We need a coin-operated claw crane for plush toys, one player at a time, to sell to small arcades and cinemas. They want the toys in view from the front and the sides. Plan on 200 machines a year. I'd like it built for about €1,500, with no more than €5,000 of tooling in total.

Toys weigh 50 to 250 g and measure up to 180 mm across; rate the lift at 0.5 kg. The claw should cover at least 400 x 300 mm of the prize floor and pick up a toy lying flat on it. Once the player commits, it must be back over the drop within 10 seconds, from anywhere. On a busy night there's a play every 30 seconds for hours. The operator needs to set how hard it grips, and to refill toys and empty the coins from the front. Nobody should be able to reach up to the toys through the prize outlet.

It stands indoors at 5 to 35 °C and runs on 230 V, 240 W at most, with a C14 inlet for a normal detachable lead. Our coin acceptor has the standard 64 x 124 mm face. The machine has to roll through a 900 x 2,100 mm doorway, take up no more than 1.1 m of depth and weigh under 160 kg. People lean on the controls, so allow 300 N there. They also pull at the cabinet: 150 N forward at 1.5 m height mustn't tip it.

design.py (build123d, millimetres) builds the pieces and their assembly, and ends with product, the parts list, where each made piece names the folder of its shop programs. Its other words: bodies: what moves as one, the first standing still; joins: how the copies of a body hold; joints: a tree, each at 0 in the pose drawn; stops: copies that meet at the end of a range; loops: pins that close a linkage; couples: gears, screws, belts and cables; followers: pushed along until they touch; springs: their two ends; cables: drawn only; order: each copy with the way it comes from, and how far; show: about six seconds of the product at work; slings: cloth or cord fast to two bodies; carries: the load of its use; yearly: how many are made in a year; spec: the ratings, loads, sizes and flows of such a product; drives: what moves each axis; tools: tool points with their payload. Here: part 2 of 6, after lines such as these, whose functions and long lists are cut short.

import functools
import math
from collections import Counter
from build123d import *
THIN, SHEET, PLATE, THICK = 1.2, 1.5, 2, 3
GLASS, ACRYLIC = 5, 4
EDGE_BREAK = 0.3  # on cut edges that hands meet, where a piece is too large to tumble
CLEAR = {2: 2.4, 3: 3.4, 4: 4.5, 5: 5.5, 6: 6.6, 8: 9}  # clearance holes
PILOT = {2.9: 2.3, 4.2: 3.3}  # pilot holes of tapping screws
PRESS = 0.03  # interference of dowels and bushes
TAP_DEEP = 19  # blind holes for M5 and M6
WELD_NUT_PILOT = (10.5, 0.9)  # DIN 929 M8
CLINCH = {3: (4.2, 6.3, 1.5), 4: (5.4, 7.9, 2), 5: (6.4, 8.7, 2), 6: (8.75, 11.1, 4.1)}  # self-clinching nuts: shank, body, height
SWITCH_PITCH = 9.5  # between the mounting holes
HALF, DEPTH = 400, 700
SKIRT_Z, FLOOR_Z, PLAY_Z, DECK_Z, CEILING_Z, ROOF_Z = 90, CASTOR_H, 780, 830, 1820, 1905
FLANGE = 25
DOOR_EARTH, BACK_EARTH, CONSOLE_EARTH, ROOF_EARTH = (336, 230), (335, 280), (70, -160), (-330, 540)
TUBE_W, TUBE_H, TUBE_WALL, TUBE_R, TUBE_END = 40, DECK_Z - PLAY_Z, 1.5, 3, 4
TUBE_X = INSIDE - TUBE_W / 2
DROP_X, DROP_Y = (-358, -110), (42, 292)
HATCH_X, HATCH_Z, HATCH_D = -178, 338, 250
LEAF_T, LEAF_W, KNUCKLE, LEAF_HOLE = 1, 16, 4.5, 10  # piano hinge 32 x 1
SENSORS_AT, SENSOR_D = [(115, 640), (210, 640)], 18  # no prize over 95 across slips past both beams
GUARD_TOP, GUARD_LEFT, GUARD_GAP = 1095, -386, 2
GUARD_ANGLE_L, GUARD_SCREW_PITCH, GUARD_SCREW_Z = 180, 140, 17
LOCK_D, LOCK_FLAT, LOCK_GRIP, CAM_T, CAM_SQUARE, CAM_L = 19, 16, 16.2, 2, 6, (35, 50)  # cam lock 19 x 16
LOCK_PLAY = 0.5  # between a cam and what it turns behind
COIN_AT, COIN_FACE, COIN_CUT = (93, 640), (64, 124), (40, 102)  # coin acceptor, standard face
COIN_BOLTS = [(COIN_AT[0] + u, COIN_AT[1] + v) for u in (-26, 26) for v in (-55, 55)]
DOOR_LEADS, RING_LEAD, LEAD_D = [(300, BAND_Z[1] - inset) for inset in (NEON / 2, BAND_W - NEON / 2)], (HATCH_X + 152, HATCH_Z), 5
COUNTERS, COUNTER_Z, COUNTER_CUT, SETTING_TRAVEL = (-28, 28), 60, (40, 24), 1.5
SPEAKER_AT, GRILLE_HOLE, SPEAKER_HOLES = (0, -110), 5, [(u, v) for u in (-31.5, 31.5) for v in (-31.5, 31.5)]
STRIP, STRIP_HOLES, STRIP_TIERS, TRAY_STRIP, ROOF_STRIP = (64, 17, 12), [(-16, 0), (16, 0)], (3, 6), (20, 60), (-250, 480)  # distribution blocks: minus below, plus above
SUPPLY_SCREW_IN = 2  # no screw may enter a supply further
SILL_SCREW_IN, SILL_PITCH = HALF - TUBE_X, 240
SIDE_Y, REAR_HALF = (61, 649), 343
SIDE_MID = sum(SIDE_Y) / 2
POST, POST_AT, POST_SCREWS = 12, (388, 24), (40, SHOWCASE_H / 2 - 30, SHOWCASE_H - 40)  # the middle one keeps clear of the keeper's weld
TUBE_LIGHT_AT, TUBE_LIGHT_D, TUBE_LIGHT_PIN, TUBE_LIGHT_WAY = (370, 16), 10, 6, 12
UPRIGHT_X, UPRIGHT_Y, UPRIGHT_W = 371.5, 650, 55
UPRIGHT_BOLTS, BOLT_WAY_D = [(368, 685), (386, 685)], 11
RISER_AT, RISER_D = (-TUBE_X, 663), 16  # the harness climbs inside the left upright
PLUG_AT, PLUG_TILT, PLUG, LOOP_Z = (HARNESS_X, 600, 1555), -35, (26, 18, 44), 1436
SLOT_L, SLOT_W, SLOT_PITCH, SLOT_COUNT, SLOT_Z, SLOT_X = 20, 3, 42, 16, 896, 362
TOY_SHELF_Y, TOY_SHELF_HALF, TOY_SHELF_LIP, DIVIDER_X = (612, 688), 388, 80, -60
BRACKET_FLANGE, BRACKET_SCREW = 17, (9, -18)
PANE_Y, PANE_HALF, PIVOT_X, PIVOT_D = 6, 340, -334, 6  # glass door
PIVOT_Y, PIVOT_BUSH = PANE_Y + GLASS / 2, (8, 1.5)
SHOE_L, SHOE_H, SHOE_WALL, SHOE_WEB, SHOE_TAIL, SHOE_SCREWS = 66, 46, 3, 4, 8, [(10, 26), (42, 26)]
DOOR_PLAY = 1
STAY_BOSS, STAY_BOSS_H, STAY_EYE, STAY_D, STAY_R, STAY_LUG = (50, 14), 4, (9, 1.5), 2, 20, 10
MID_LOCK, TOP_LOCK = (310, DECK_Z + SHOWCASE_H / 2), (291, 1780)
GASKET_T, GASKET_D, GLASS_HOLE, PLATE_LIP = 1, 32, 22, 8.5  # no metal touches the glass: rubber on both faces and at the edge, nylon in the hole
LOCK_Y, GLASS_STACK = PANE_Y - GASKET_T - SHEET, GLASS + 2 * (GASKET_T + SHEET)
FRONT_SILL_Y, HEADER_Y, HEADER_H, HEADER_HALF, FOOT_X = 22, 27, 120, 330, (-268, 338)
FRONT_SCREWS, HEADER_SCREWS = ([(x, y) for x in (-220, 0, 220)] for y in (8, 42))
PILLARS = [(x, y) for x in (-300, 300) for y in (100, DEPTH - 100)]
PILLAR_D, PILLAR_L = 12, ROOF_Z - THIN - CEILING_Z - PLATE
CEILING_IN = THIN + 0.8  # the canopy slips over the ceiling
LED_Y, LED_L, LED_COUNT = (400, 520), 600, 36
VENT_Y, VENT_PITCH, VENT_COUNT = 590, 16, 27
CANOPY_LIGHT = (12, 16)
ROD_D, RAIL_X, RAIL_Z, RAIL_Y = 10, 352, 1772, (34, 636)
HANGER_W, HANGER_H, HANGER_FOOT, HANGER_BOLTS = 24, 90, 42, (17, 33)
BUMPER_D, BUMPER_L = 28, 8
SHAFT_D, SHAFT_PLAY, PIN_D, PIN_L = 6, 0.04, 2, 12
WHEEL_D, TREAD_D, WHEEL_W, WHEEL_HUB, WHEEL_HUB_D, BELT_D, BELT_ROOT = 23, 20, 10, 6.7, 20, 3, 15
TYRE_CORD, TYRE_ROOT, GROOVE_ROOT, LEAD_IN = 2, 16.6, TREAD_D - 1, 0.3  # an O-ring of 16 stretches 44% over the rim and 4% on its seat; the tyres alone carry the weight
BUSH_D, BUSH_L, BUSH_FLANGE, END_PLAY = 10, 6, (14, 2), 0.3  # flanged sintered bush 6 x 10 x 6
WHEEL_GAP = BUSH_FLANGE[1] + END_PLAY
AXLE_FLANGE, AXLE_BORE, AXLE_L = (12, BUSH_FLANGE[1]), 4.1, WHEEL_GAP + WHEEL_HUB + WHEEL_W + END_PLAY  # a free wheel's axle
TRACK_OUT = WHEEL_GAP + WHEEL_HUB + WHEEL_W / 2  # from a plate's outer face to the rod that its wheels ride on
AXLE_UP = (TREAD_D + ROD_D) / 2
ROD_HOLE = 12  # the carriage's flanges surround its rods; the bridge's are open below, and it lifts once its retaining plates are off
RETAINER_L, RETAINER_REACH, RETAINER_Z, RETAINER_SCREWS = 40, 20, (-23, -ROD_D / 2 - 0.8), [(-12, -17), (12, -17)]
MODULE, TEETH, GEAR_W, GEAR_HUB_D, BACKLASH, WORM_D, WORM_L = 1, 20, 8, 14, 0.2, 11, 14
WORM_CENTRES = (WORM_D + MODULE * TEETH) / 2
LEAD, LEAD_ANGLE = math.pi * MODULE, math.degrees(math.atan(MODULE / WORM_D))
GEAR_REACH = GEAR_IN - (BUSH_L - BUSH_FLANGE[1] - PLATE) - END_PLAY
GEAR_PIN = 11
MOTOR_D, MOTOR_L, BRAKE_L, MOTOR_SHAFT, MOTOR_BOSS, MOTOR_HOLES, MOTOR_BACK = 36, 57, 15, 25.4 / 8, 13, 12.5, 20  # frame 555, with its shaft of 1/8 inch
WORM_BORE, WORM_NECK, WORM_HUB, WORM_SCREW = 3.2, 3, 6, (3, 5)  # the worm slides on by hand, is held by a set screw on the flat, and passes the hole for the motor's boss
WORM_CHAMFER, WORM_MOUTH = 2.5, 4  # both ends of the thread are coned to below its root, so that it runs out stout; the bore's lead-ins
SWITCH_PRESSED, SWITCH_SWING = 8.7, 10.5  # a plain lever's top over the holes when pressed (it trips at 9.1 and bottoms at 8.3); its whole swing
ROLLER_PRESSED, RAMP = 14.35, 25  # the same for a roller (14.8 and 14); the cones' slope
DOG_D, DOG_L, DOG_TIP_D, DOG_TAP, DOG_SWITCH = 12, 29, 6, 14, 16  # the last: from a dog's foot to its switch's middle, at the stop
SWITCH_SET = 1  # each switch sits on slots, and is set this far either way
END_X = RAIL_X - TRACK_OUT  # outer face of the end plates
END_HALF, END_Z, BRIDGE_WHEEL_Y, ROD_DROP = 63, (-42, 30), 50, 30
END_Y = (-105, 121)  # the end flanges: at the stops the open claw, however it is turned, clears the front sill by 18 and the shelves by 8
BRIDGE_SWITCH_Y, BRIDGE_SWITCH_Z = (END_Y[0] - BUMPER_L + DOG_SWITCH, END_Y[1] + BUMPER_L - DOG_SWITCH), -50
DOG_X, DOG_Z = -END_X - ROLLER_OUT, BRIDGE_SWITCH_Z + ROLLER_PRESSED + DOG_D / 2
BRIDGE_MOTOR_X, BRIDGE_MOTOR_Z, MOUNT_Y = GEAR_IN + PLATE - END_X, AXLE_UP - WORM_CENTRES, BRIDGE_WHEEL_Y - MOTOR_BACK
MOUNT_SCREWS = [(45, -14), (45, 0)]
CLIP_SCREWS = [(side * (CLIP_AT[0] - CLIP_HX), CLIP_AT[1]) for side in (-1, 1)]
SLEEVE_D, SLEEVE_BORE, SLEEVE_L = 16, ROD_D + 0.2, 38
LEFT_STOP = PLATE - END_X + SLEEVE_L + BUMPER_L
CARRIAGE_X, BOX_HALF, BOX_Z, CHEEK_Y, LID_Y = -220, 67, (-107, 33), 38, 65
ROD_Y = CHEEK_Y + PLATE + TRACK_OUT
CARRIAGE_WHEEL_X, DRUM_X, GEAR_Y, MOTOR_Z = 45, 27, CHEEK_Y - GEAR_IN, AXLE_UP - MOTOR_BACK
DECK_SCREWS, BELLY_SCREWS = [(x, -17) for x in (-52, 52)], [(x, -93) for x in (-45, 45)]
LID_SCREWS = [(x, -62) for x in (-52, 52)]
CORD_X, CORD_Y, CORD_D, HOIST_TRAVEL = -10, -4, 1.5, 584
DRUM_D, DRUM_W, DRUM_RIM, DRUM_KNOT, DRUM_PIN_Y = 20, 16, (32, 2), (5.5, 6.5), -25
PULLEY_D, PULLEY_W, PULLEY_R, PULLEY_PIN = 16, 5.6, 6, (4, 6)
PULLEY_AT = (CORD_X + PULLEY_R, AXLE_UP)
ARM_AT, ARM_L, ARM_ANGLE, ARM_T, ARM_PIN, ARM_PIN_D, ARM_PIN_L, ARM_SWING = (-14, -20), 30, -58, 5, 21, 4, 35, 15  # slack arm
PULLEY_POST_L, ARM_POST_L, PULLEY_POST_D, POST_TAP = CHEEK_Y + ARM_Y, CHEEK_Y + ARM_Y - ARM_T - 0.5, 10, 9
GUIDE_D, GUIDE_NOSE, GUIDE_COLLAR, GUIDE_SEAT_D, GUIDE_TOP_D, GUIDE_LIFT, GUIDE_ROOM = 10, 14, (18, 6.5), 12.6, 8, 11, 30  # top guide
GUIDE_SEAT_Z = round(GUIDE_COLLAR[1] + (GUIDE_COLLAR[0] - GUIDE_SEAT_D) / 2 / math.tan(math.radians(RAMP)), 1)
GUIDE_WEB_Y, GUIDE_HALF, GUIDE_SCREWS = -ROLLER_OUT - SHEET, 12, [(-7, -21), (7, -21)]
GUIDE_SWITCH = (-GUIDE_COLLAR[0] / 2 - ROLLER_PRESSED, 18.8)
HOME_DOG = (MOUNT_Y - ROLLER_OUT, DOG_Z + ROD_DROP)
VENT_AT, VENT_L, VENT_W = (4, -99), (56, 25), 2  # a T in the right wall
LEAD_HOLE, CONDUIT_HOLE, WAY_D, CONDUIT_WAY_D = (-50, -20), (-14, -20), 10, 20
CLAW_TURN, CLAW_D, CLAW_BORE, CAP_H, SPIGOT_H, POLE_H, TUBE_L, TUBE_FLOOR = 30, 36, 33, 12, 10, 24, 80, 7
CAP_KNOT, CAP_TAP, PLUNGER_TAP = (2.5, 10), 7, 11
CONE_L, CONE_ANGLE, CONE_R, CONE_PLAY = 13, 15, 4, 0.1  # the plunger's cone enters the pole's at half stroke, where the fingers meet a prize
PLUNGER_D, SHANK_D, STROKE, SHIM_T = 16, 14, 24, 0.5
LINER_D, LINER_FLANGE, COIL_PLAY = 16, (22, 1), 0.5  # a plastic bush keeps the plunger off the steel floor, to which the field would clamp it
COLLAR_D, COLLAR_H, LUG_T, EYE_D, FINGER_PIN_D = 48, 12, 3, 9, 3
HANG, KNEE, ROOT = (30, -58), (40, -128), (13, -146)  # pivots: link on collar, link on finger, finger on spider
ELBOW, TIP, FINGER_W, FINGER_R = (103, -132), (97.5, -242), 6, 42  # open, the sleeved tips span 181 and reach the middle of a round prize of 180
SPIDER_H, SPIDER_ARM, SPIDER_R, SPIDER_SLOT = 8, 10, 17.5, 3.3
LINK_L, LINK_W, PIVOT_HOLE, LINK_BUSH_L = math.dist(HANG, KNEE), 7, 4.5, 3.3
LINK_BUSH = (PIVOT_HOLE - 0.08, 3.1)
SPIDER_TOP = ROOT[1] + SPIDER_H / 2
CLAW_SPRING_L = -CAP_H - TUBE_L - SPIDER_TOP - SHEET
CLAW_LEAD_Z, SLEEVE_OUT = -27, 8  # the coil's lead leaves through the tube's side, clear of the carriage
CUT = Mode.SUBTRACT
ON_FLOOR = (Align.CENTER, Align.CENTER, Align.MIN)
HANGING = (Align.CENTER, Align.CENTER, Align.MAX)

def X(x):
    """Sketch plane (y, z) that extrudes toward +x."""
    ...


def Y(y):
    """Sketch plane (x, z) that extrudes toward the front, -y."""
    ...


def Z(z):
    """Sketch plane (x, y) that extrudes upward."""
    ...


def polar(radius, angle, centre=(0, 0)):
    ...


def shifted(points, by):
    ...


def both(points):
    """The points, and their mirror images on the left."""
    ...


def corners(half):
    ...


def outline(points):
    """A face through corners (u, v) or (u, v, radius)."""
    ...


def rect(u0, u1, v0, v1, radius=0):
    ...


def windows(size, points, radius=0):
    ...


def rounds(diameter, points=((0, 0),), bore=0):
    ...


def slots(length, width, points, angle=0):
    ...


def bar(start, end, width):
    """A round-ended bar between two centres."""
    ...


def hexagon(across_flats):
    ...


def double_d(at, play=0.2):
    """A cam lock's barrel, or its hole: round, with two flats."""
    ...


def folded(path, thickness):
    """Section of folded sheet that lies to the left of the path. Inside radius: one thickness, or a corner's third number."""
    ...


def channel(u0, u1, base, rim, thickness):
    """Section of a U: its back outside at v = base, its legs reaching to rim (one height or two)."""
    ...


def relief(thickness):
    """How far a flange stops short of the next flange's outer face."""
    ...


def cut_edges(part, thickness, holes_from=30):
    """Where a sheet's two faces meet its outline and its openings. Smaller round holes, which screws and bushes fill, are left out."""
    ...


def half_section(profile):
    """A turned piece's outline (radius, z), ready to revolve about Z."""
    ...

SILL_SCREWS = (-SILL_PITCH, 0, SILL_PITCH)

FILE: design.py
def make_shelf_bracket():
    reach, seat = UPRIGHT_Y - TOY_SHELF_Y[0], -12 - SLOT_L / 2
    with BuildPart() as bracket:
        extrude(X(-PLATE / 2) * outline([(0, -relief(PLATE)), (-reach, -relief(PLATE)), (-reach, -12, 2), (-10, -72, 2), (0, -72)]), PLATE)
        extrude(Y(-2) * folded([(BRACKET_FLANGE, 0), (-PLATE / 2, 0), (-PLATE / 2, -8)], PLATE), reach - 4)
        extrude(rounds(CLEAR[4], [BRACKET_SCREW]), -PLATE, mode=CUT)
        for z in (seat, seat - SLOT_PITCH):  # hooks
            extrude(X(-PLATE / 2) * outline([(0, z), (SHEET + 0.3, z), (SHEET + 0.3, z - 6), (8, z - 6, 2), (8, z + 10, 2), (0, z + 10)]), PLATE)
    return bracket.part


SHELF_SCREWS = shifted(both([(SLOT_X, UPRIGHT_Y)]), BRACKET_SCREW)


def make_toy_shelf():
    depth = TOY_SHELF_Y[1] - TOY_SHELF_Y[0]
    with BuildPart() as shelf:
        extrude(X(-TOY_SHELF_HALF) * folded([(0, TOY_SHELF_LIP), (0, 0), (depth, 0)], ACRYLIC), 2 * TOY_SHELF_HALF)
        for side in (-1, 1):  # notches round the uprights
            extrude(outline([(side * (REAR_HALF - 1), UPRIGHT_Y - TOY_SHELF_Y[0] - 1, 1), (side * HALF, UPRIGHT_Y - TOY_SHELF_Y[0] - 1), (side * HALF, depth + 1), (side * (REAR_HALF - 1), depth + 1)]), ACRYLIC, mode=CUT)
        extrude(rounds(6, shifted(SHELF_SCREWS, (0, -TOY_SHELF_Y[0]))), ACRYLIC, mode=CUT)  # room to grow with the heat
    return shelf.part


def make_shelf_divider():
    depth = TOY_SHELF_Y[1] - TOY_SHELF_Y[0]
    with BuildPart() as divider:
        extrude(X(-ACRYLIC / 2) * outline([(ACRYLIC, ACRYLIC, ACRYLIC + 1), (depth, ACRYLIC), (depth, TOY_SHELF_LIP, 10), (ACRYLIC, TOY_SHELF_LIP)]), ACRYLIC)
    return divider.part


GUARD_X, GUARD_Y = DROP_X[1] + GUARD_GAP + ACRYLIC, DROP_Y[1] + GUARD_GAP + ACRYLIC  # its outer faces
GUARD_MID = (sum(DROP_X) / 2, sum(DROP_Y) / 2)


def make_chute_guard():
    with BuildPart() as guard:
        extrude(folded([(GUARD_X, DROP_Y[0] + 1), (GUARD_X, GUARD_Y), (GUARD_LEFT, GUARD_Y)], ACRYLIC), GUARD_TOP - PLAY_Z)
        extrude(Y(GUARD_Y) * outline([(-HALF, -1), (DROP_X[0] + 1, -1), (DROP_X[0] + 1, TUBE_H + 8, 3), (-HALF, TUBE_H + 8)]), ACRYLIC, mode=CUT)  # clears the deck rail
        extrude(Y(GUARD_Y) * rounds(5, shifted(both([(GUARD_SCREW_PITCH / 2, GUARD_SCREW_Z)]), (GUARD_MID[0], 0))), ACRYLIC, mode=CUT)
        extrude(X(GUARD_X) * rounds(5, shifted(both([(GUARD_SCREW_PITCH / 2, GUARD_SCREW_Z)]), (GUARD_MID[1], 0))), -ACRYLIC, mode=CUT)
    return guard.part


def lock_plate(lock, left, low, high, radius):
    """Its lip reaches round the door's edge, and so takes the key's torque."""
    lip = PANE_HALF - lock[0] + GASKET_T + SHEET
    with BuildPart() as plate:
        extrude(outline([(left, low, radius), (lip - 5, low), (lip - 5, high), (left, high, radius)]), SHEET)
        extrude(Y(high) * folded([(lip, SHEET - PLATE_LIP), (lip, SHEET), (lip - 10, SHEET)], SHEET), high - low)
        extrude(double_d((0, 0)), SHEET, mode=CUT)
    return plate.part


def make_mid_lock_plate():
    return lock_plate(MID_LOCK, -21, -21, 21, 20)


def make_top_lock_plate():
    with BuildPart() as plate:
        add(lock_plate(TOP_LOCK, -41, -25, 27, 6))
        extrude(bar((-58, 0), (-38, 0), 5), SHEET)  # tail
    return plate.part


# ---------------------------------------------------------------- top
HANGER_HOLES = both([(RAIL_X, y) for offset in HANGER_BOLTS for y in (RAIL_Y[0] - THICK + offset, RAIL_Y[1] + THICK - offset)])
BAND_SCREWS = both([(TUBE_X, SIDE_MID + y) for y in SILL_SCREWS]) + [(x, DEPTH - SILL_SCREW_IN) for x in SILL_SCREWS]
CEILING_WAYS = [(10 - LED_L / 2, y) for y in LED_Y]
CAM_Y = LOCK_Y + LOCK_GRIP + CAM_T / 2
STAY_AT = (PIVOT_X + STAY_BOSS[0], PANE_Y + GLASS + SHOE_WALL + STAY_BOSS_H, CEILING_Z - PIVOT_BUSH[1] - DOOR_PLAY - STAY_BOSS[1])
STAY_ANCHOR = (STAY_AT[0] + 2 * STAY_R + STAY_LUG, STAY_AT[1] + STAY_EYE[1] / 2)
CANOPY_LEAD = (-TUBE_LIGHT_AT[0] + 40, ROOF_Z - CANOPY_LIGHT[1] / 2)


def make_ceiling():
    gap, half, front, back = relief(PLATE), HALF - CEILING_IN, CEILING_IN, DEPTH - CEILING_IN
    with BuildPart() as ceiling:
        extrude(Y(back - gap) * channel(-half, half, 0, FLANGE, PLATE), back - front - 2 * gap)
        extrude(X(gap - half) * folded([(DEPTH / 2, 0), (back, 0), (back, FLANGE)], PLATE), 2 * (half - gap))
        extrude(X(PIVOT_X + 18) * folded([(front, FLANGE), (front, 0), (DEPTH / 2, 0)], PLATE), half - gap - PIVOT_X - 18)
        extrude(rect(gap - half, PIVOT_X + 15, front, 2 * gap), PLATE)  # the front stays flat at the door's pivot
        extrude(rounds(CLEAR[6], both([POST_AT, *UPRIGHT_BOLTS])), PLATE, mode=CUT)
        extrude(rounds(CLEAR[5], HANGER_HOLES + PILLARS), PLATE, mode=CUT)
        extrude(rounds(PILOT[4.2], BAND_SCREWS), PLATE, mode=CUT)
        extrude(rounds(PILOT[2.9], HEADER_SCREWS), PLATE, mode=CUT)
        extrude(rounds(CLINCH[4][0], [STAY_ANCHOR]), PLATE, mode=CUT)
        extrude(rounds(TUBE_LIGHT_WAY, both([TUBE_LIGHT_AT])), PLATE, mode=CUT)
        extrude(rounds(LEAD_D, CEILING_WAYS), PLATE, mode=CUT)
        extrude(rounds(PIVOT_BUSH[0], [(PIVOT_X, PIVOT_Y)]), PLATE, mode=CUT)
        extrude(rounds(RISER_D, [RISER_AT]), PLATE, mode=CUT)
        extrude(rounds(CLINCH[3][0], shifted(STRIP_HOLES, ROOF_STRIP)), PLATE, mode=CUT)
        extrude(rounds(4, [ROOF_EARTH]), PLATE, mode=CUT)
        extrude(bar((TOP_LOCK[0] - 40, CAM_Y + 1), (TOP_LOCK[0] + 9, CAM_Y + 1), CAM_T + 2 + 2 * LOCK_PLAY), PLATE, mode=CUT)  # takes the top lock's cam
        extrude(slots(50, 6, [((k - VENT_COUNT // 2) * VENT_PITCH, VENT_Y) for k in range(VENT_COUNT)], 90), PLATE, mode=CUT)
    return ceiling.part


def make_header():
    """The dark band behind the door's top. It is screwed on from inside, after the locks."""
    with BuildPart() as header:
        extrude(X(-HEADER_HALF) * folded([(HEADER_SCREWS[0][1] + 7, 0), (HEADER_Y, 0), (HEADER_Y, -HEADER_H), (HEADER_Y + 10, -HEADER_H)], SHEET), 2 * HEADER_HALF)
        extrude(rounds(CLEAR[3], HEADER_SCREWS), -SHEET, mode=CUT)
    return header.part


def make_canopy_pillar():
    with BuildPart() as pillar:
        Cylinder(PILLAR_D / 2, PILLAR_L, align=ON_FLOOR)
        extrude(rounds(5), TAP_DEEP, mode=CUT)  # M5
        extrude(Z(PILLAR_L) * rounds(5), -TAP_DEEP, mode=CUT)
    return pillar.part


def make_canopy(deburred=True):
    height, gap, seam = ROOF_Z - CEILING_Z, relief(THIN), THIN + 0.4
    with BuildPart() as canopy:
        extrude(Y(DEPTH - gap) * channel(-HALF, HALF, height, 0, THIN), DEPTH - 2 * gap)
        extrude(X(gap - HALF) * channel(0, DEPTH, height, 0, THIN), 2 * (HALF - gap))
        for face in (THIN, DEPTH):  # front and back close the corners
            extrude(Y(face) * rect(-HALF, HALF, 0, height - gap), THIN)
        for face in (-HALF, HALF - THIN):
            extrude(X(face) * rect(seam, DEPTH - seam, 0, height - gap), THIN)
        extrude(Z(height) * rounds(CLEAR[5], PILLARS), -THIN, mode=CUT)
        extrude(Y(DEPTH) * slots(36, 5, [(x, 52) for x in range(-200, 201, 20)], 90), THIN, mode=CUT)  # air outlet
        extrude(Y(THIN) * rounds(LEAD_D, shifted([CANOPY_LEAD], (0, -CEILING_Z))), THIN, mode=CUT)  # the light bar's lead
        if deburred:
            chamfer(cut_edges(canopy.part, THIN), EDGE_BREAK)
    return canopy.part


# ---------------------------------------------------------------- gantry
def make_rail_hanger():
    with BuildPart() as hanger:
        extrude(X(-HANGER_W / 2) * folded([(HANGER_FOOT, 0), (0, 0), (0, -HANGER_H)], THICK), HANGER_W)
        extrude(rounds(CLEAR[5], [(0, y) for y in HANGER_BOLTS]), -THICK, mode=CUT)
        extrude(Y(THICK) * rounds(CLEAR[5], [(0, RAIL_Z - CEILING_Z)]), THICK, mode=CUT)
        extrude(Y(THICK) * slots(CLEAR[4] + 2 * (RAIL_X + DOG_X), CLEAR[4], [(0, RAIL_Z + DOG_Z - CEILING_Z)]), THICK, mode=CUT)  # for a switch dog, either way round
    return hanger.part


DOG_PROFILE = [(DOG_TIP_D / 2, DOG_L + (DOG_D - DOG_TIP_D) / 2 / math.tan(math.radians(RAMP))), (DOG_D / 2, DOG_L), (DOG_D / 2, 0)]


def make_switch_dog():
    with BuildPart() as dog:
        revolve(half_section([(0, DOG_PROFILE[0][1]), *DOG_PROFILE, (0, 0)]), Axis.Z)
        extrude(rounds(4), DOG_TAP, mode=CUT)  # M4
    return dog.part


RAIL_L, BRIDGE_ROD_L = RAIL_Y[1] - RAIL_Y[0], 2 * (END_X - PLATE)


def tapped_rod(length):
    with BuildPart() as rod:
        Cylinder(ROD_D / 2, length, align=ON_FLOOR)
        extrude(rounds(5), TAP_DEEP, mode=CUT)  # M5
        extrude(Z(length) * rounds(5), -TAP_DEEP, mode=CUT)
    return rod.part


def make_rail():
    return tapped_rod(RAIL_L)


def make_bridge_rod():
    return tapped_rod(BRIDGE_ROD_L)


def make_stop_sleeve():
    with BuildPart() as sleeve:
        extrude(rounds(SLEEVE_D, bore=SLEEVE_BORE), SLEEVE_L)
    return sleeve.part


def switch_holes(at, angle=0):
    return [polar(side * SWITCH_PITCH / 2, angle, at) for side in (-1, 1)]


def switch_slots(at, angle=0):
    return slots(CLEAR[2] + 2 * SWITCH_SET, CLEAR[2], switch_holes(at, angle), angle + 90)


def bridge_plate(side):
    """Built with its outer face on x = 0; its end flanges straddle the rail and meet the bumpers."""
    (front, back), reach = END_Y, 2 * TRACK_OUT - 2
    with BuildPart() as plate:
        extrude(X(-PLATE) * rect(-END_HALF, END_HALF, *END_Z, 4), PLATE)
        extrude(Z(-BUMPER_D / 2) * folded([(reach, back), (-PLATE, back), (-PLATE, front), (reach, front)], PLATE), BUMPER_D)
        if side < 0:  # an apron for the front and back switches and the cables
            extrude(X(-PLATE) * rect(front - 4, back + 4, BRIDGE_SWITCH_Z - 12, -22, 4), PLATE)
            for y in BRIDGE_SWITCH_Y:
                extrude(X(0) * switch_slots((y, BRIDGE_SWITCH_Z)), -PLATE, mode=CUT)
            extrude(X(0) * rounds(CLEAR[5], CLIP_SCREWS), -PLATE, mode=CUT)
            extrude(X(0) * rounds(CLEAR[3], MOUNT_SCREWS), -PLATE, mode=CUT)
        extrude(Y(back) * bar((TRACK_OUT, 0), (TRACK_OUT, -BUMPER_D), ROD_HOLE), back - front, mode=CUT)
        extrude(X(0) * rounds(BUSH_D, [(BRIDGE_WHEEL_Y, AXLE_UP)]), -PLATE, mode=CUT)
        extrude(X(0) * rounds(AXLE_BORE, [(-BRIDGE_WHEEL_Y, AXLE_UP)]), -PLATE, mode=CUT)
        extrude(X(0) * rounds(CLEAR[5], both([(ROD_Y, -ROD_DROP)])), -PLATE, mode=CUT)
        extrude(X(0) * rounds(CLINCH[3][0], RETAINER_SCREWS), -PLATE, mode=CUT)
        if side < 0:
            mirror(about=Plane.YZ, mode=Mode.REPLACE)
    return plate.part


def make_right_bridge_plate():
    return bridge_plate(1)


def make_left_bridge_plate():
    return bridge_plate(-1)


def make_retaining_plate():
    """Reaches under the rail, so that no wheel can jump off."""
    low, high = RETAINER_Z
    with BuildPart() as retainer:
        extrude(Y(RETAINER_L / 2) * folded([(RETAINER_REACH, high), (0, high), (0, low)], PLATE), RETAINER_L)
        extrude(X(0) * rounds(CLEAR[3], RETAINER_SCREWS), PLATE, mode=CUT)
    return retainer.part


LEFT_SWITCH = (LEFT_STOP - DOG_SWITCH, BRIDGE_SWITCH_Z)


def make_bridge_motor_mount():
    """Built from the left plate's inner face; it also carries the carriage's home switch."""
    wall = PLATE - END_X
    motor = (BRIDGE_MOTOR_X - wall, BRIDGE_MOTOR_Z)
    with BuildPart() as mount:
        extrude(Y(MOUNT_Y + PLATE) * rect(relief(PLATE), motor[0] + 19, BRIDGE_SWITCH_Z - 12, motor[1] + 20, 3), PLATE)
        extrude(Z(-20) * folded([(0, MOUNT_Y + 22), (0, MOUNT_Y), (10, MOUNT_Y)], PLATE), 26)
        extrude(X(0) * rounds(CLINCH[3][0], MOUNT_SCREWS), PLATE, mode=CUT)
        extrude(Y(MOUNT_Y + PLATE) * rounds(MOTOR_BOSS + 0.2, [motor]), PLATE, mode=CUT)
        extrude(Y(MOUNT_Y + PLATE) * rounds(CLEAR[3], shifted([(0, -MOTOR_HOLES), (0, MOTOR_HOLES)], motor)), PLATE, mode=CUT)
        extrude(Y(MOUNT_Y + PLATE) * switch_slots((LEFT_SWITCH[0] - wall, LEFT_SWITCH[1])), PLATE, mode=CUT)
    return mount.part


WHEEL_L, WHEEL_PIN, WHEEL_TREAD = WHEEL_HUB + WHEEL_W, WHEEL_HUB / 2, WHEEL_HUB + WHEEL_W / 2
BRIDGE_SHAFT = (END_X + WHEEL_GAP + WHEEL_L, [-END_X - WHEEL_GAP - WHEEL_PIN, BRIDGE_MOTOR_X - GEAR_PIN, END_X + WHEEL_GAP + WHEEL_PIN])  # half length, cross pins
CARRIAGE_WHEEL_Y = CHEEK_Y + PLATE + WHEEL_GAP
CARRIAGE_AXLE = (CARRIAGE_WHEEL_Y + WHEEL_L, [-CARRIAGE_WHEEL_Y - WHEEL_PIN, -GEAR_Y - GEAR_PIN, CARRIAGE_WHEEL_Y + WHEEL_PIN])
DRUM_SHAFT = (CARRIAGE_WHEEL_Y, [-GEAR_Y - GEAR_PIN, -DRUM_PIN_Y])


def pinned_shaft(half, pins):
    with BuildPart() as shaft:
        Cylinder((SHAFT_D - SHAFT_PLAY) / 2, 2 * half)
        chamfer(shaft.edges().filter_by(GeomType.CIRCLE), LEAD_IN)
        extrude(X(0) * rounds(PIN_D, [(0, z) for z in pins]), SHAFT_D, both=True, mode=CUT)
    return shaft.part


def make_bridge_shaft():
    return pinned_shaft(*BRIDGE_SHAFT)


def make_carriage_axle():
    return pinned_shaft(*CARRIAGE_AXLE)


def make_drum_shaft():
    return pinned_shaft(*DRUM_SHAFT)


TREAD_GROOVE, BELT_GROOVE, WHEEL_BORE = ROD_D + 0.4, BELT_D + 0.2, SHAFT_D + 0.05


def make_wheel():
    """Grooved wheel with a seat for its tyre; its hub has the belt's groove and the cross pin."""
    with BuildPart() as wheel:
        revolve(half_section([(WHEEL_BORE / 2, 0), (WHEEL_HUB_D / 2, 0), (WHEEL_HUB_D / 2, WHEEL_HUB), (WHEEL_D / 2, WHEEL_HUB),
                              (WHEEL_D / 2, WHEEL_L - LEAD_IN), (WHEEL_D / 2 - LEAD_IN, WHEEL_L), (WHEEL_BORE / 2, WHEEL_L)]), Axis.Z)
        revolve(Plane.XZ * rounds(TREAD_GROOVE, [((GROOVE_ROOT + TREAD_GROOVE) / 2, WHEEL_TREAD)]), Axis.Z, mode=CUT)
        revolve(Plane.XZ * bar(((TYRE_ROOT + TYRE_CORD) / 2, WHEEL_TREAD), (WHEEL_D, WHEEL_TREAD), TYRE_CORD), Axis.Z, mode=CUT)
        revolve(Plane.XZ * bar(((BELT_ROOT + BELT_GROOVE) / 2, WHEEL_PIN), (WHEEL_D, WHEEL_PIN), BELT_GROOVE), Axis.Z, mode=CUT)
        extrude(X(0) * rounds(PIN_D, [(0, WHEEL_PIN)]), WHEEL_D, both=True, mode=CUT)
    return wheel.part


AXLE_PROFILE = [((SHAFT_D - SHAFT_PLAY) / 2 - LEAD_IN / 2, AXLE_L), ((SHAFT_D - SHAFT_PLAY) / 2, AXLE_L - LEAD_IN), ((SHAFT_D - SHAFT_PLAY) / 2, AXLE_FLANGE[1]), (AXLE_FLANGE[0] / 2, AXLE_FLANGE[1]), (AXLE_FLANGE[0] / 2, 0)]


def make_wheel_axle():
    """A bolt through it draws its broad flange against the plate."""
    with BuildPart() as axle:
        revolve(half_section([(AXLE_BORE / 2, AXLE_L), *AXLE_PROFILE, (AXLE_BORE / 2, 0)]), Axis.Z)
    return axle.part


def gear_outline():
    """Involute teeth of 20 degrees, one on +x."""
    pitch = MODULE * TEETH / 2
    base, root, tip = pitch * math.cos(math.radians(20)), pitch - 1.25 * MODULE, pitch + MODULE
    involute = lambda r: math.degrees(math.tan(a := math.acos(min(base / r, 1))) - a)
    half = lambda r: 90 / TEETH - math.degrees(BACKLASH / 2 / pitch) + involute(pitch) - involute(r)
    with BuildSketch(mode=Mode.PRIVATE) as sketch:
        with BuildLine():
            for k in range(TEETH):
                at = lambda r, side, turn=360 * k / TEETH: polar(r, turn + side * half(r))
                for side in (-1, 1):
                    Line(at(root, side), at(base, side))
                    ThreePointArc(at(base, side), at(pitch, side), at(tip, side))
                Line(at(tip, -1), at(tip, 1))
                Line(at(root, 1), at(root, -1, 360 * (k + 1) / TEETH))
        make_face()
    return sketch.face()


def make_worm_gear():
    twist = math.degrees(GEAR_W * math.tan(math.radians(LEAD_ANGLE)) / (MODULE * TEETH / 2))
    teeth = Solid.extrude_linear_with_rotation(Pos(0, 0, -GEAR_W / 2) * Rot(0, 0, -twist / 2) * gear_outline(), (0, 0, 0), (0, 0, GEAR_W), twist)
    with BuildPart() as gear:
        add(teeth)
        extrude(Z(-GEAR_REACH) * rounds(GEAR_HUB_D), GEAR_REACH - GEAR_W / 2)
        extrude(rounds(SHAFT_D), GEAR_REACH, both=True, mode=CUT)
        extrude(X(0) * rounds(PIN_D, [(0, -GEAR_PIN)]), GEAR_HUB_D, both=True, mode=CUT)
    return gear.part


WORM_TIP, WORM_ROOT = WORM_D / 2 + MODULE, WORM_D / 2 - 1.25 * MODULE
WORM_FOOT, WORM_SCREW_Z = -WORM_L / 2 - WORM_NECK - WORM_HUB, -WORM_L / 2 - WORM_NECK - WORM_HUB / 2


def worm_groove(radius):
    """Width of the worm's groove at that radius."""
    return LEAD / 2 + 2 * (radius - WORM_D / 2) * math.tan(math.radians(20))


def make_worm():
    rim = WORM_TIP + 0.3
    section = half_section([(r, side * worm_groove(r) / 2) for r, side in ((WORM_ROOT, -1), (rim, -1), (rim, 1), (WORM_ROOT, 1))])
    turn = Solid.sweep(section.face(), Wire([Edge.make_helix(LEAD, LEAD, WORM_D / 2)]), is_frenet=True)
    with BuildPart() as worm:
        extrude(Rot(0, 0, 45) * rounds(2 * WORM_TIP), WORM_L / 2, both=True)
        chamfer(worm.edges().filter_by(GeomType.CIRCLE), WORM_CHAMFER)
        for k in range(-3, 3):
            add(Pos(0, 0, k * LEAD) * turn, mode=CUT)
        extrude(Z(-WORM_L / 2) * Rot(0, 0, 45) * rounds(2 * (WORM_TIP - WORM_CHAMFER)), -WORM_NECK)
        extrude(Z(WORM_FOOT) * rounds(2 * WORM_TIP), WORM_HUB)
        extrude(Z(WORM_L / 2) * rounds(WORM_BORE), WORM_FOOT - WORM_L / 2, mode=CUT)
        chamfer(worm.edges().filter_by(GeomType.CIRCLE).filter_by(lambda edge: edge.radius < WORM_MOUTH / 2), (WORM_MOUTH - WORM_BORE) / 2)
        extrude(X(0) * rounds(WORM_SCREW[0], [(0, WORM_SCREW_Z)]), -WORM_TIP, mode=CUT)  # M3
    return worm.part


ARM_PIN_AT = [polar(ARM_PIN, ARM_ANGLE + swing, ARM_AT) for swing in (0.7, ARM_SWING - 0.7)]
ARM_END = polar(ARM_L, ARM_ANGLE, ARM_AT)
DOWN_SWITCH_ANGLE = ARM_ANGLE + ARM_SWING
DOWN_SWITCH = polar(SWITCH_PRESSED + ARM_PIN_D / 2, DOWN_SWITCH_ANGLE + 90, polar(ARM_PIN - 5.5, DOWN_SWITCH_ANGLE, ARM_AT))


def carriage_plate(side):
    """Built with its inner face on y = 0; its end flanges surround the bridge rod and meet the bumpers."""
    rim, gap, (low, high) = LID_Y - CHEEK_Y, relief(PLATE), BOX_Z
    with BuildPart() as plate:
        extrude(Z(low + gap) * channel(-BOX_HALF, BOX_HALF, 0, rim, PLATE), high - low - gap)
        extrude(X(gap - BOX_HALF) * folded([(0, high), (0, low), (rim, low)], PLATE), 2 * (BOX_HALF - gap))
        extrude(X(0) * rounds(ROD_HOLE, [(ROD_Y - CHEEK_Y, 0)]), BOX_HALF, both=True, mode=CUT)
        extrude(Y(PLATE) * rounds(BUSH_D, [(-CARRIAGE_WHEEL_X, AXLE_UP), (DRUM_X, AXLE_UP)]), PLATE, mode=CUT)
        extrude(Y(PLATE) * rounds(AXLE_BORE, [(CARRIAGE_WHEEL_X, AXLE_UP)]), PLATE, mode=CUT)
        extrude(Y(PLATE) * rounds(CLEAR[3], DECK_SCREWS + BELLY_SCREWS), PLATE, mode=CUT)
        extrude(Y(PLATE) * rounds(CLINCH[3][0], LID_SCREWS), PLATE, mode=CUT)
        if side < 0:
            extrude(Y(PLATE) * rounds(CLEAR[4], [PULLEY_AT, ARM_AT]), PLATE, mode=CUT)
            extrude(Y(PLATE) * bar(*ARM_PIN_AT, ARM_PIN_D + 0.5), PLATE, mode=CUT)  # ends the slack arm's swing
            extrude(Y(PLATE) * switch_slots(DOWN_SWITCH, DOWN_SWITCH_ANGLE), PLATE, mode=CUT)
            mirror(about=Plane.XZ, mode=Mode.REPLACE)
    return plate.part


def make_front_carriage_plate():
    return carriage_plate(-1)


def make_rear_carriage_plate():
    return carriage_plate(1)


CARRIAGE_MOTORS = [(x + WORM_CENTRES, GEAR_Y) for x in (-CARRIAGE_WHEEL_X, DRUM_X)]


def make_motor_deck():
    half, edge = BOX_HALF - 4, CHEEK_Y - relief(PLATE)
    with BuildPart() as deck:
        extrude(rect(-half, half, -edge, edge), PLATE)
        for x in (-half, half - 22):
            extrude(X(x) * channel(-CHEEK_Y, CHEEK_Y, PLATE, -19, PLATE), 22)
        extrude(Y(0) * rounds(CLINCH[3][0], shifted(DECK_SCREWS, (0, -MOTOR_Z))), CHEEK_Y, both=True, mode=CUT)
        extrude(rounds(MOTOR_BOSS + 0.2, CARRIAGE_MOTORS), PLATE, mode=CUT)
        extrude(rounds(CLEAR[3], [(x, y + v) for x, y in CARRIAGE_MOTORS for v in (-MOTOR_HOLES, MOTOR_HOLES)]), PLATE, mode=CUT)
        extrude(rounds(WAY_D, [(CORD_X + 6, CORD_Y)]), PLATE, mode=CUT)
    return deck.part


def make_carriage_belly():
    low, gap = BOX_Z[0], relief(SHEET)
    with BuildPart() as belly:
        extrude(Y(CHEEK_Y - gap) * channel(-BOX_HALF, BOX_HALF, low, BOX_Z[1], SHEET), 2 * (CHEEK_Y - gap))
        extrude(X(gap - BOX_HALF) * channel(-CHEEK_Y, CHEEK_Y, low, low + 22, SHEET), 2 * (BOX_HALF - gap))
        for face in (-BOX_HALF, BOX_HALF - SHEET):  # the sides close up to the plates
            extrude(X(face) * rect(0.3 - CHEEK_Y, CHEEK_Y - 0.3, low + gap, BOX_Z[1]), SHEET)
        extrude(Y(0) * rounds(CLINCH[3][0], BELLY_SCREWS), CHEEK_Y, both=True, mode=CUT)
        extrude(Z(low) * rounds(GUIDE_D + 0.3, [(CORD_X, CORD_Y)]), SHEET, mode=CUT)
        extrude(Z(low) * rounds(CLEAR[3], shifted(GUIDE_SCREWS, (CORD_X, CORD_Y))), SHEET, mode=CUT)
        extrude(Z(low) * rounds(WAY_D, [LEAD_HOLE]), SHEET, mode=CUT)
        extrude(X(-BOX_HALF) * rounds(CONDUIT_WAY_D, [CONDUIT_HOLE]), SHEET, mode=CUT)
        extrude(X(-BOX_HALF) * rounds(CLEAR[4], [HOME_DOG]), SHEET, mode=CUT)
        extrude(X(BOX_HALF) * slots(VENT_L[0], VENT_W, [(0, VENT_AT[1])]), -SHEET, mode=CUT)
        extrude(X(BOX_HALF) * bar(VENT_AT, (VENT_AT[0], VENT_AT[1] + VENT_L[1]), VENT_W), -SHEET, mode=CUT)
    return belly.part


def make_carriage_lid():
    with BuildPart() as lid:
        extrude(Y(0) * rect(1 - BOX_HALF, BOX_HALF - 1, *BOX_Z, 3), PLATE)
        extrude(Y(0) * rounds(CLEAR[3], LID_SCREWS), PLATE, mode=CUT)
    return lid.part


DRUM_REACH = GEAR_REACH + GEAR_Y + CORD_Y  # from the drum's middle to its hub's end

def make_drum():
    half, (rim_d, rim_t) = DRUM_W / 2, DRUM_RIM
    with BuildPart() as drum:
        revolve(half_section([(SHAFT_D / 2, -half - rim_t), (rim_d / 2, -half - rim_t), (rim_d / 2, -half), (DRUM_D / 2, -half), (DRUM_D / 2, half), (rim_d / 2, half),
                              (rim_d / 2, half + rim_t), (GEAR_HUB_D / 2, half + rim_t), (GEAR_HUB_D / 2, DRUM_REACH), (SHAFT_D / 2, DRUM_REACH)]), Axis.Z)
        extrude(X(0) * rounds(PIN_D, [(0, CORD_Y - DRUM_PIN_Y)]), rim_d, both=True, mode=CUT)
        extrude(X(0) * rounds(2, [DRUM_KNOT]), rim_d, both=True, mode=CUT)  # the cord is knotted through this
    return drum.part


PULLEY_GROOVE, PULLEY_BORE = 2, PULLEY_PIN[0] + 0.1


def make_pulley():
    with BuildPart() as pulley:
        extrude(rounds(PULLEY_D, bore=PULLEY_BORE), PULLEY_W / 2, both=True)
        revolve(Plane.XZ * bar((PULLEY_R + (PULLEY_GROOVE - CORD_D) / 2, 0), (PULLEY_D, 0), PULLEY_GROOVE), Axis.Z, mode=CUT)
    return pulley.part


def pivot_post(length):
    with BuildPart() as post:
        Cylinder(PULLEY_POST_D / 2, length, align=ON_FLOOR)
        extrude(rounds(4), POST_TAP, mode=CUT)  # M4
        extrude(Z(length) * rounds(3), -POST_TAP, mode=CUT)  # M3
    return post.part


def make_pulley_post():
    return pivot_post(PULLEY_POST_L)


def make_arm_post():
    return pivot_post(ARM_POST_L)


def make_slack_arm():
    with BuildPart() as arm:
        extrude(bar((0, 0), (ARM_L, 0), 11), ARM_T)
        extrude(rounds(PULLEY_PIN[0] + 0.05), ARM_T, mode=CUT)
        extrude(rounds(ARM_PIN_D - PRESS, [(ARM_PIN, 0)]), ARM_T, mode=CUT)
        extrude(rounds(3, [(ARM_L, 0)]), ARM_T, mode=CUT)  # M3
    return arm.part


GUIDE_PROFILE = [(1.5, 0.5 - SHEET - GUIDE_NOSE), (2, -SHEET - GUIDE_NOSE), (GUIDE_D / 2, -SHEET - GUIDE_NOSE), (GUIDE_D / 2, 0), (GUIDE_COLLAR[0] / 2, 0), (GUIDE_COLLAR[0] / 2, GUIDE_COLLAR[1]),
                 (GUIDE_SEAT_D / 2, GUIDE_SEAT_Z), (GUIDE_D / 2, GUIDE_SEAT_Z), (GUIDE_D / 2, GUIDE_ROOM - GUIDE_LIFT), (GUIDE_TOP_D / 2, GUIDE_ROOM - GUIDE_LIFT), (GUIDE_TOP_D / 2, GUIDE_ROOM + 2.5), (3, GUIDE_ROOM + 2.5), (1.5, GUIDE_ROOM + 1)]


def make_top_guide():
    """The cord leaves through it, and the rising claw lifts its collar past the up switch's roller."""
    with BuildPart() as guide:
        revolve(half_section(GUIDE_PROFILE), Axis.Z)
    return guide.part


def make_guide_bracket():
    web = GUIDE_WEB_Y + SHEET
    with BuildPart() as bracket:
        extrude(X(-GUIDE_HALF) * folded([(GUIDE_WEB_Y - 14, 0), (web, 0), (web, GUIDE_ROOM), (9, GUIDE_ROOM)], SHEET), 2 * GUIDE_HALF)
        extrude(Y(web) * rect(GUIDE_SWITCH[0] - 6, 0, relief(SHEET), GUIDE_ROOM + SHEET - relief(SHEET), 2), SHEET)
        extrude(rounds(CLINCH[3][0], GUIDE_SCREWS), SHEET, mode=CUT)
        extrude(Z(GUIDE_ROOM) * rounds(GUIDE_TOP_D + 0.3), SHEET, mode=CUT)
        extrude(Y(web) * switch_slots(GUIDE_SWITCH, 90), SHEET, mode=CUT)
    return bracket.part


GUIDE_SPRING = {"wire": 0.7, "outer": 11.8, "active_coils": 4, "free_length": 22, "fitted_length": GUIDE_ROOM - GUIDE_SEAT_Z}
CLAW_SPRING = {"wire": 1, "outer": 17, "active_coils": 14, "free_length": 55, "fitted_length": CLAW_SPRING_L}


def coil_spring(spring):
    with BuildPart() as coil:
        extrude(rounds(spring["outer"], bore=spring["outer"] - 2 * spring["wire"]), spring["fitted_length"])
    return coil.part


def make_guide_spring():
    return coil_spring(GUIDE_SPRING)


def make_claw_spring():
    return coil_spring(CLAW_SPRING)


# ---------------------------------------------------------------- claw
THIRDS = (0, 120, 240)
CAP_SCREW_Z, TUBE_END_Z = -CAP_H - SPIGOT_H / 2, -CAP_H - TUBE_L
POLE_Z = -CAP_H - SPIGOT_H - POLE_H
SEAT_Z, CONE_SLOPE = POLE_Z + CONE_L, math.tan(math.radians(CONE_ANGLE))
PLUNGER_TOP, LINER_TOP = SEAT_Z - SHIM_T - STROKE, TUBE_END_Z + TUBE_FLOOR + LINER_FLANGE[1]
POLE_CONE = [(CONE_R + CONE_L * CONE_SLOPE, POLE_Z), (CONE_R, SEAT_Z)]
CAP_PROFILE = [(1.25, 0), (9, 0), (9, -4), (CLAW_D / 2 - 1, -4), (CLAW_D / 2, -5), (CLAW_D / 2, -CAP_H), (CLAW_BORE / 2 - 0.05, -CAP_H), (CLAW_BORE / 2 - 0.05, 0.5 - CAP_H - SPIGOT_H),
               (CLAW_BORE / 2 - 0.55, -CAP_H - SPIGOT_H), (PLUNGER_D / 2, -CAP_H - SPIGOT_H), (PLUNGER_D / 2, POLE_Z), *POLE_CONE, (CAP_KNOT[0], SEAT_Z), (CAP_KNOT[0], SEAT_Z + CAP_KNOT[1]), (1.25, SEAT_Z + CAP_KNOT[1] + 0.75)]
PLUNGER_PROFILE = [(0, PLUNGER_TOP), (CONE_R - CONE_PLAY, PLUNGER_TOP), (PLUNGER_D / 2, PLUNGER_TOP - (PLUNGER_D / 2 - CONE_R + CONE_PLAY) / CONE_SLOPE), (PLUNGER_D / 2, LINER_TOP), (SHANK_D / 2 - 0.04, LINER_TOP),
                   (SHANK_D / 2 - 0.04, SPIDER_TOP + 0.5), (SHANK_D / 2 - 0.54, SPIDER_TOP), (0, SPIDER_TOP)]


def make_claw_cap():
    """Closes the coil tube and is its pole; the cord's knot lies in the pole."""
    with BuildPart() as cap:
        revolve(half_section(CAP_PROFILE), Axis.Z)
        for angle in THIRDS:
            extrude(Rot(0, 0, angle) * (X(CLAW_D / 2) * rounds(3, [(0, CAP_SCREW_Z)])), (CLAW_BORE - CLAW_D) / 2 - CAP_TAP, mode=CUT)  # M3
    return cap.part


def make_claw_tube():
    with BuildPart() as tube:
        extrude(Z(TUBE_END_Z) * rounds(CLAW_D - 0.05, bore=LINER_D), TUBE_L)
        extrude(Z(TUBE_END_Z + TUBE_FLOOR) * rounds(CLAW_BORE), TUBE_L, mode=CUT)
        extrude(X(0) * rounds(LEAD_D, [(0, CLAW_LEAD_Z)]), -CLAW_D, mode=CUT)
        for angle in THIRDS:
            extrude(Rot(0, 0, angle) * (X(0) * rounds(CLEAR[3], [(0, CAP_SCREW_Z)])), CLAW_D, mode=CUT)
    return tube.part


def make_plunger():
    with BuildPart() as plunger:
        revolve(half_section(PLUNGER_PROFILE), Axis.Z)
        extrude(Z(SPIDER_TOP) * rounds(5), PLUNGER_TAP, mode=CUT)  # M5
    return plunger.part


def make_plunger_shim():
    """Keeps the plunger from sticking to the pole."""
    with BuildPart() as shim:
        extrude(rounds(2 * CONE_R - 0.5), SHIM_T)
    return shim.part


def star(hub_d, reach, width, radius):
    """A hub with three arms, their roots rounded for the cutter."""
    with BuildSketch(mode=Mode.PRIVATE) as sketch:
        Circle(hub_d / 2)
        with PolarLocations(reach / 2, 3):
            Rectangle(reach, width)
        fillet(sketch.vertices().filter_by(lambda v: abs(math.hypot(v.X, v.Y) - hub_d / 2) < 0.01), radius)
    return sketch.sketch


def collar_outline():
    return star(COLLAR_D, HANG[0] + EYE_D / 2, LUG_T, 2.2)


def spider_outline():
    return star(19, SPIDER_R, SPIDER_ARM, 3.5)


def make_claw_collar():
    with BuildPart() as collar:
        extrude(collar_outline(), COLLAR_H / 2, both=True)
        extrude(rounds(CLAW_D), COLLAR_H, both=True, mode=CUT)
        for angle in THIRDS:
            extrude(Rot(0, 0, angle) * (Y(0) * rounds(PIVOT_HOLE, [(HANG[0], 0)])), LUG_T, both=True, mode=CUT)
            extrude(Rot(0, 0, angle + 60) * (X(0) * rounds(4)), COLLAR_D, mode=CUT)  # M4
    return collar.part


SPIDER_SLOT_END = ROOT[0] - 4


def spider_plan():
    """The spider with its three forks."""
    with BuildSketch(mode=Mode.PRIVATE) as sketch:
        add(spider_outline())
        for angle in THIRDS:
            add(Rot(0, 0, angle) * bar((SPIDER_SLOT_END, 0), (2 * SPIDER_R, 0), SPIDER_SLOT), mode=CUT)
    return sketch.sketch


def make_claw_spider():
    with BuildPart() as spider:
        extrude(spider_plan(), SPIDER_H / 2, both=True)
        extrude(rounds(CLEAR[5]), SPIDER_H, both=True, mode=CUT)
        for angle in THIRDS:
            extrude(Rot(0, 0, angle) * (Y(0) * rounds(FINGER_PIN_D - PRESS, [(ROOT[0], 0)])), SPIDER_ARM, both=True, mode=CUT)
    return spider.part


def make_finger():
    with BuildPart() as finger:
        extrude(folded([TIP, (*ELBOW, FINGER_R), (KNEE[0], KNEE[1] + FINGER_W / 2)], FINGER_W), LUG_T / 2, both=True)
        extrude(bar(ROOT, KNEE, FINGER_W + 1.5), LUG_T / 2, both=True)
        extrude(rounds(EYE_D + 1, [KNEE]), LUG_T / 2, both=True)
        extrude(rounds(PIVOT_HOLE, [KNEE]), LUG_T, both=True, mode=CUT)
        extrude(rounds(FINGER_PIN_D + 0.1, [ROOT]), LUG_T, both=True, mode=CUT)
    return finger.part


def make_claw_link():
    with BuildPart() as link:
        extrude(bar((0, 0), (LINK_L, 0), LINK_W), SHEET / 2, both=True)
        extrude(rounds(3.2, [(0, 0), (LINK_L, 0)]), SHEET, both=True, mode=CUT)
    return link.part


def make_link_bush():
    """Longer than lug and finger are thick, so that the tightened screw leaves them free."""
    with BuildPart() as bush:
        extrude(rounds(LINK_BUSH[0], bore=LINK_BUSH[1]), LINK_BUSH_L / 2, both=True)
    return bush.part


# ---------------------------------------------------------------- bought parts
HEADS = {"ISO7380": {3: (5.7, 1.65), 4: (7.6, 2.2), 5: (9.5, 2.75), 6: (10.5, 3.3)}, "ISO7045": {2: (4, 1.6), 3: (5.6, 2.4)},
         "ISO4762": {6: (10, 6), 8: (13, 8)}, "TAPPING": {2.9: (5.5, 2.4), 4.2: (8, 3.5)}}
NUTS = {2: (4, 1.6, 1.6), 3: (5.5, 2.4, 4), 4: (7, 3.2, 5), 5: (8, 4.7, 6.2)}  # across flats, height, height with a nylon insert


@functools.cache
def make_screw(name):
    standard, size = name.split()
    d, length = map(float, size.lstrip("M").split("x"))
    head, height = HEADS[standard][d]
    crown = (0.46 * head, height) if standard == "ISO4762" else (0.28 * head, height)
    point = (0.1 * d, 0.8 * d) if standard == "TAPPING" else (0.38 * d, 0.12 * d)
    rim = {"ISO7380": 0.25, "ISO4762": 0.92}.get(standard, 0.5) * height
    with BuildPart() as screw:
        revolve(half_section([(0, -length), (point[0], -length), (d / 2, point[1] - length), (d / 2, 0), (head / 2, 0), (head / 2, rim), crown, (0, height)]), Axis.Z)
        extrude(Z(height) * hexagon(0.3 * head if standard != "ISO4762" else 0.46 * head), -0.55 * height, mode=CUT)
    return screw.part


def make_nut(d, nylon=False):
    flats, height, tall = NUTS[d]
    with BuildPart() as nut:
        extrude(hexagon(flats), height)
        if nylon:
            extrude(rounds(0.9 * flats), tall)
        extrude(rounds(d), tall, mode=CUT)
    return nut.part


def make_ring(outer, bore, length, start=0):
    """Washers, sleeves, pins, bumpers and round nuts."""
    with BuildPart() as ring:
        extrude(Z(start) * rounds(outer, bore=bore), length)
    return ring.part


def make_set_screw(d, length):
    with BuildPart() as screw:
        Cylinder(d / 2, length, align=HANGING)
        extrude(hexagon(d / 2), -length / 2, mode=CUT)
    return screw.part


def make_weld_nut():
    with BuildPart() as nut:
        add(make_hex_nut(14, 8, 6.5))
        extrude(rounds(WELD_NUT_PILOT[0], bore=8), -WELD_NUT_PILOT[1])
    return nut.part


def make_flanged(d, length, flange, bore):
    """Bushes and clinch nuts: the flange stands on z = 0, the shank goes down."""
    with BuildPart() as bush:
        extrude(rounds(flange[0], bore=bore), flange[1])
        extrude(rounds(d, bore=bore), -length)
    return bush.part


def make_clinch_nut(d):
    return make_flanged(CLINCH[d][0], 0.9, CLINCH[d][1:], d)


def make_hex_nut(flats, bore, height):
    with BuildPart() as nut:
        extrude(hexagon(flats), height)
        extrude(rounds(bore), height, mode=CUT)
    return nut.part


def make_weld_stud(d, length):
    with BuildPart() as stud:
        Cylinder(d / 2 + 0.75, 0.8, align=ON_FLOOR)
        Cylinder(d / 2, length, align=ON_FLOOR)
    return stud.part


def make_shoulder_screw(d, length, thread, reach, head):
    with BuildPart() as screw:
        extrude(rounds(d - 0.02), length)
        extrude(rounds(thread), -reach)
        extrude(Z(length) * rounds(head[0]), head[1])
        extrude(Z(length + head[1]) * hexagon(d / 2), -head[1] / 2, mode=CUT)
    return screw.part


def make_lid_standoff():
    with BuildPart() as standoff:
        extrude(hexagon(5.5), LID_Y - CHEEK_Y - PLATE)
        extrude(rounds(3), -6)
        extrude(Z(LID_Y - CHEEK_Y - PLATE) * rounds(3), -8, mode=CUT)
    return standoff.part


def make_grommet(hole, panel, grips=()):
    """Open, or with a hole for each lead: the sheet then squeezes it onto them."""
    inner, waist = (0, hole / 2 + 0.3) if grips else (hole / 2 - 1.5, hole / 2)
    with BuildPart() as grommet:
        revolve(half_section([(inner, -1.5), (hole / 2 + 2, -1.5), (hole / 2 + 2, 0), (waist, 0), (waist, panel), (hole / 2 + 2, panel), (hole / 2 + 2, panel + 1.5), (inner, panel + 1.5)]), Axis.Z)
        for d, aside in grips:
            extrude(rounds(d + 0.05, [(aside, 0)]), hole, both=True, mode=CUT)
    return grommet.part


def make_hatch_edging():
    """Covers the cut edge that hands pass."""
    r, lip = HATCH_D / 2, 0.8
    with BuildPart() as edging:
        revolve(half_section([(r - 1, -lip), (r + 5, -lip), (r + 5, 0), (r, 0), (r, SHEET), (r + 5, SHEET), (r + 5, SHEET + lip), (r - 1, SHEET + lip)]), Axis.Z)
    return edging.part


def make_tie_mount(bore, rise):
    """Its cables run along x."""
    with BuildPart() as mount:
        Box(19, 19, 2, align=ON_FLOOR)
        Box(7, 7, rise - bore / 2, align=ON_FLOOR)
        extrude(X(0) * rounds(bore + 2, [(0, rise)], bore), 1.8, both=True)
    return mount.part


def make_hinge_leaf(length, side, holes=(), hole=4):
    """One leaf of a piano hinge that lies open, its pin along z; the leaf on +x holds the pin."""
    count = length // 60 * 2 + 1
    step = length / count
    with BuildPart() as leaf:
        extrude(rect(*sorted((side * (KNUCKLE / 2 + 0.3), side * LEAF_W)), KNUCKLE / 2 - LEAF_T, KNUCKLE / 2), length / 2, both=True)
        for k in range(side < 0, count, 2):
            start = Z(k * step - length / 2 + 0.1)
            extrude(start * rounds(KNUCKLE), step - 0.2)
            extrude(start * rect(*sorted((0, side * KNUCKLE)), KNUCKLE / 2 - LEAF_T, KNUCKLE / 2), step - 0.2)
        extrude(rounds(2.5 if side > 0 else 2.6), length / 2, both=True, mode=Mode.ADD if side > 0 else CUT)
        if holes:
            extrude(Y(KNUCKLE) * rounds(hole, [(side * LEAF_HOLE, z) for z in holes]), KNUCKLE, mode=CUT)
    return leaf.part


def make_lock_barrel():
    with BuildPart() as barrel:
        revolve(half_section([(0, 0), (11.5, 0), (11.5, 1.5), (10.5, 2.5), (0, 2.5)]), Axis.Z)
        extrude(double_d((0, 0), 0), 0.2 - LOCK_GRIP)
        extrude(rounds(13.1), LOCK_GRIP, both=True, mode=CUT)
    return barrel.part


def make_lock_plug(wing=False):
    with BuildPart() as plug:
        extrude(Z(-LOCK_GRIP) * rounds(13), LOCK_GRIP + 2.6)
        extrude(Z(2.6) * rounds(15), 0.8)
        extrude(Z(-LOCK_GRIP) * windows((CAM_SQUARE, CAM_SQUARE), [(0, 0)]), 0.2 - CAM_T)
        extrude(Z(-LOCK_GRIP - CAM_T) * rounds(4), 10, mode=CUT)
        if wing:
            extrude(Z(3.4) * slots(36, 10, [(0, 0)]), 12)
            extrude(Z(3.4) * rounds(15), 13)
        extrude(Z(16.4 if wing else 3.4) * windows((8, 1.6), [(0, 0)]), -10, mode=CUT)  # keyway
    return plug.part


def make_lock_cam(length):
    with BuildPart() as cam:
        extrude(Z(-LOCK_GRIP) * bar((0, 0), (length - 8, 0), 16), -CAM_T)
        extrude(Z(-LOCK_GRIP) * windows((CAM_SQUARE + 0.1, CAM_SQUARE + 0.1), [(0, 0)]), -CAM_T, mode=CUT)
    return cam.part


def make_coin_acceptor():
    with BuildPart() as acceptor:
        extrude(windows(COIN_FACE, [(0, 0)], 5), 3)
        extrude(Z(3) * rounds(36, [(0, 28)], 28), 5)
        extrude(Z(3) * windows((3, 27), [(0, 28)]), -3, mode=CUT)  # coin slot
        extrude(Z(3) * windows((18, 40), [(-4, -30)], 4), 14)  # return cup
        extrude(Z(17) * windows((6, 30), [(-4, -28)]), -14, mode=CUT)
        extrude(Z(3) * rounds(12, [(17, -6)]), 9)  # reject button
        extrude(rounds(CLEAR[4], shifted(COIN_BOLTS, (-COIN_AT[0], -COIN_AT[1]))), 3, mode=CUT)
        extrude(X(-19) * outline([(50, 0), (50, -30), (25, -120), (-50, -120), (-50, -65), (-38, -65), (-38, 0)]), 38)
        extrude(Y(-50) * windows((4, 34), [(0, -92)]), -30, mode=CUT)  # coins drop out here
    return acceptor.part


SUPPLY_TERMINALS = {name: 9.5 * k for k, name in enumerate(("L", "N", "E", "-", "spare -", "+", "spare +"), -3)}


def make_supply(size, holes):
    length, width, height = size
    screws_at = [(length / 2 - 8.5, y) for y in SUPPLY_TERMINALS.values()]
    with BuildPart() as supply:
        Box(length, width, height, align=ON_FLOOR)
        extrude(Z(17) * rect(length / 2 - 17, length / 2, -width / 2, width / 2), height, mode=CUT)  # the terminals' end
        extrude(Z(17) * rounds(6.5, screws_at), 2.5)
        extrude(Z(17) * windows((17, 1.5), shifted(screws_at, (0, 4.75)) + shifted(screws_at[:1], (0, -4.75))), 8)
        extrude(Z(height - 1.2) * rect(length / 2 - 17, length / 2, -34, 34), 1.2)  # the terminals' cover
        extrude(Z(height - 7) * rect(length / 2 - 1.2, length / 2, -34, 34), 7)
        extrude(Z(height) * slots(width - 24, 3, [(x, 0) for x in range(12 - length // 2, length // 2 - 24, 9)], 90), -1, mode=CUT)
        extrude(rounds(3, corners(holes)), SUPPLY_SCREW_IN + 2, mode=CUT)
    return supply.part


STRIP_POLES = range(-28, 29, 8)


def make_distribution_block():
    length, width, height = STRIP
    with BuildPart() as strip:
        Box(length, width, height, align=ON_FLOOR)
        extrude(Y(0) * rounds(2, [(x, z) for x in STRIP_POLES for z in STRIP_TIERS]), width, both=True, mode=CUT)
        extrude(Z(height) * rounds(3.5, [(x, y) for x in STRIP_POLES for y in (-5, 5)]), -3, mode=CUT)  # release buttons
        extrude(rounds(CLEAR[3], STRIP_HOLES), height, mode=CUT)
    return strip.part


def make_ring_terminal():
    """Its wire leaves along x."""
    with BuildPart() as terminal:
        extrude(rounds(8), 0.8)
        extrude(rect(0, 8, -1.4, 1.4), 0.8)
        extrude(X(7) * rounds(3.3, [(0, 1.65)], 1.8), 6)
        extrude(rounds(4.3), 0.8, mode=CUT)
    return terminal.part


def make_gantry_plug():
    """Plug and socket as mated, with their latch."""
    with BuildPart() as plug:
        extrude(windows(PLUG[:2], [(0, 0)], 1.5), PLUG[2] / 2)
        extrude(windows((PLUG[0] - 3, PLUG[1] - 3), [(0, 0)], 1), -PLUG[2] / 2)
        extrude(Z(-8) * windows((7, 5), [(0, -PLUG[1] / 2)]), 22)
    return plug.part


def make_panel_unit(bezel, body, panel):
    """A unit that snaps into a panel: bezel (width, height, thickness) in front, body behind, a catch at each side."""
    with BuildPart() as unit:
        extrude(windows(bezel[:2], [(0, 0)], 1.5), bezel[2])
        extrude(windows(body[:2], [(0, 0)], 1), -body[2])
        for side in (-1, 1):
            extrude(Y(3) * outline([(side * body[0] / 2, -panel), (side * (body[0] / 2 + 0.6), -panel), (side * body[0] / 2, -panel - 6)]), 6)
        extrude(Z(bezel[2]) * windows((0.75 * body[0], 0.4 * body[1]), [(0, -0.2 * body[1])], 1), -bezel[2], mode=CUT)
    return unit.part


def make_setting_button():
    with BuildPart() as button:
        extrude(Z(SETTING_TRAVEL) * rounds(5), 7.5)
        extrude(Z(SETTING_TRAVEL) * rounds(5.8), 1)
    return button.part


def make_panel_control(shaft=0):
    """Push switch, or with a shaft a potentiometer; its bush is 7 across."""
    with BuildPart() as control:
        extrude(Z(-SHEET) * rounds(12), -12)
        extrude(Z(-SHEET) * rounds(7), 6)
        if shaft:
            extrude(rounds(6), shaft)
        else:
            extrude(rounds(5.1), 6, mode=CUT)
            extrude(rounds(5.9), SETTING_TRAVEL + 1, mode=CUT)
    return control.part


def make_prize_sensor():
    with BuildPart() as sensor:
        extrude(Z(-7) * rounds(SENSOR_D), 45)
    return sensor.part


def make_speaker():
    """Its front lies on z = 0."""
    with BuildPart() as speaker:
        extrude(windows((78, 78), [(0, 0)], 8), 2)
        revolve(half_section([(0, 2), (36, 2), (22, 22), (25, 22), (25, 36), (0, 36)]), Axis.Z)
        revolve(half_section([(0, 0), (34, 0), (10, 14), (0, 11)]), Axis.Z, mode=CUT)
        extrude(rounds(4, SPEAKER_HOLES), 2, mode=CUT)
    return speaker.part
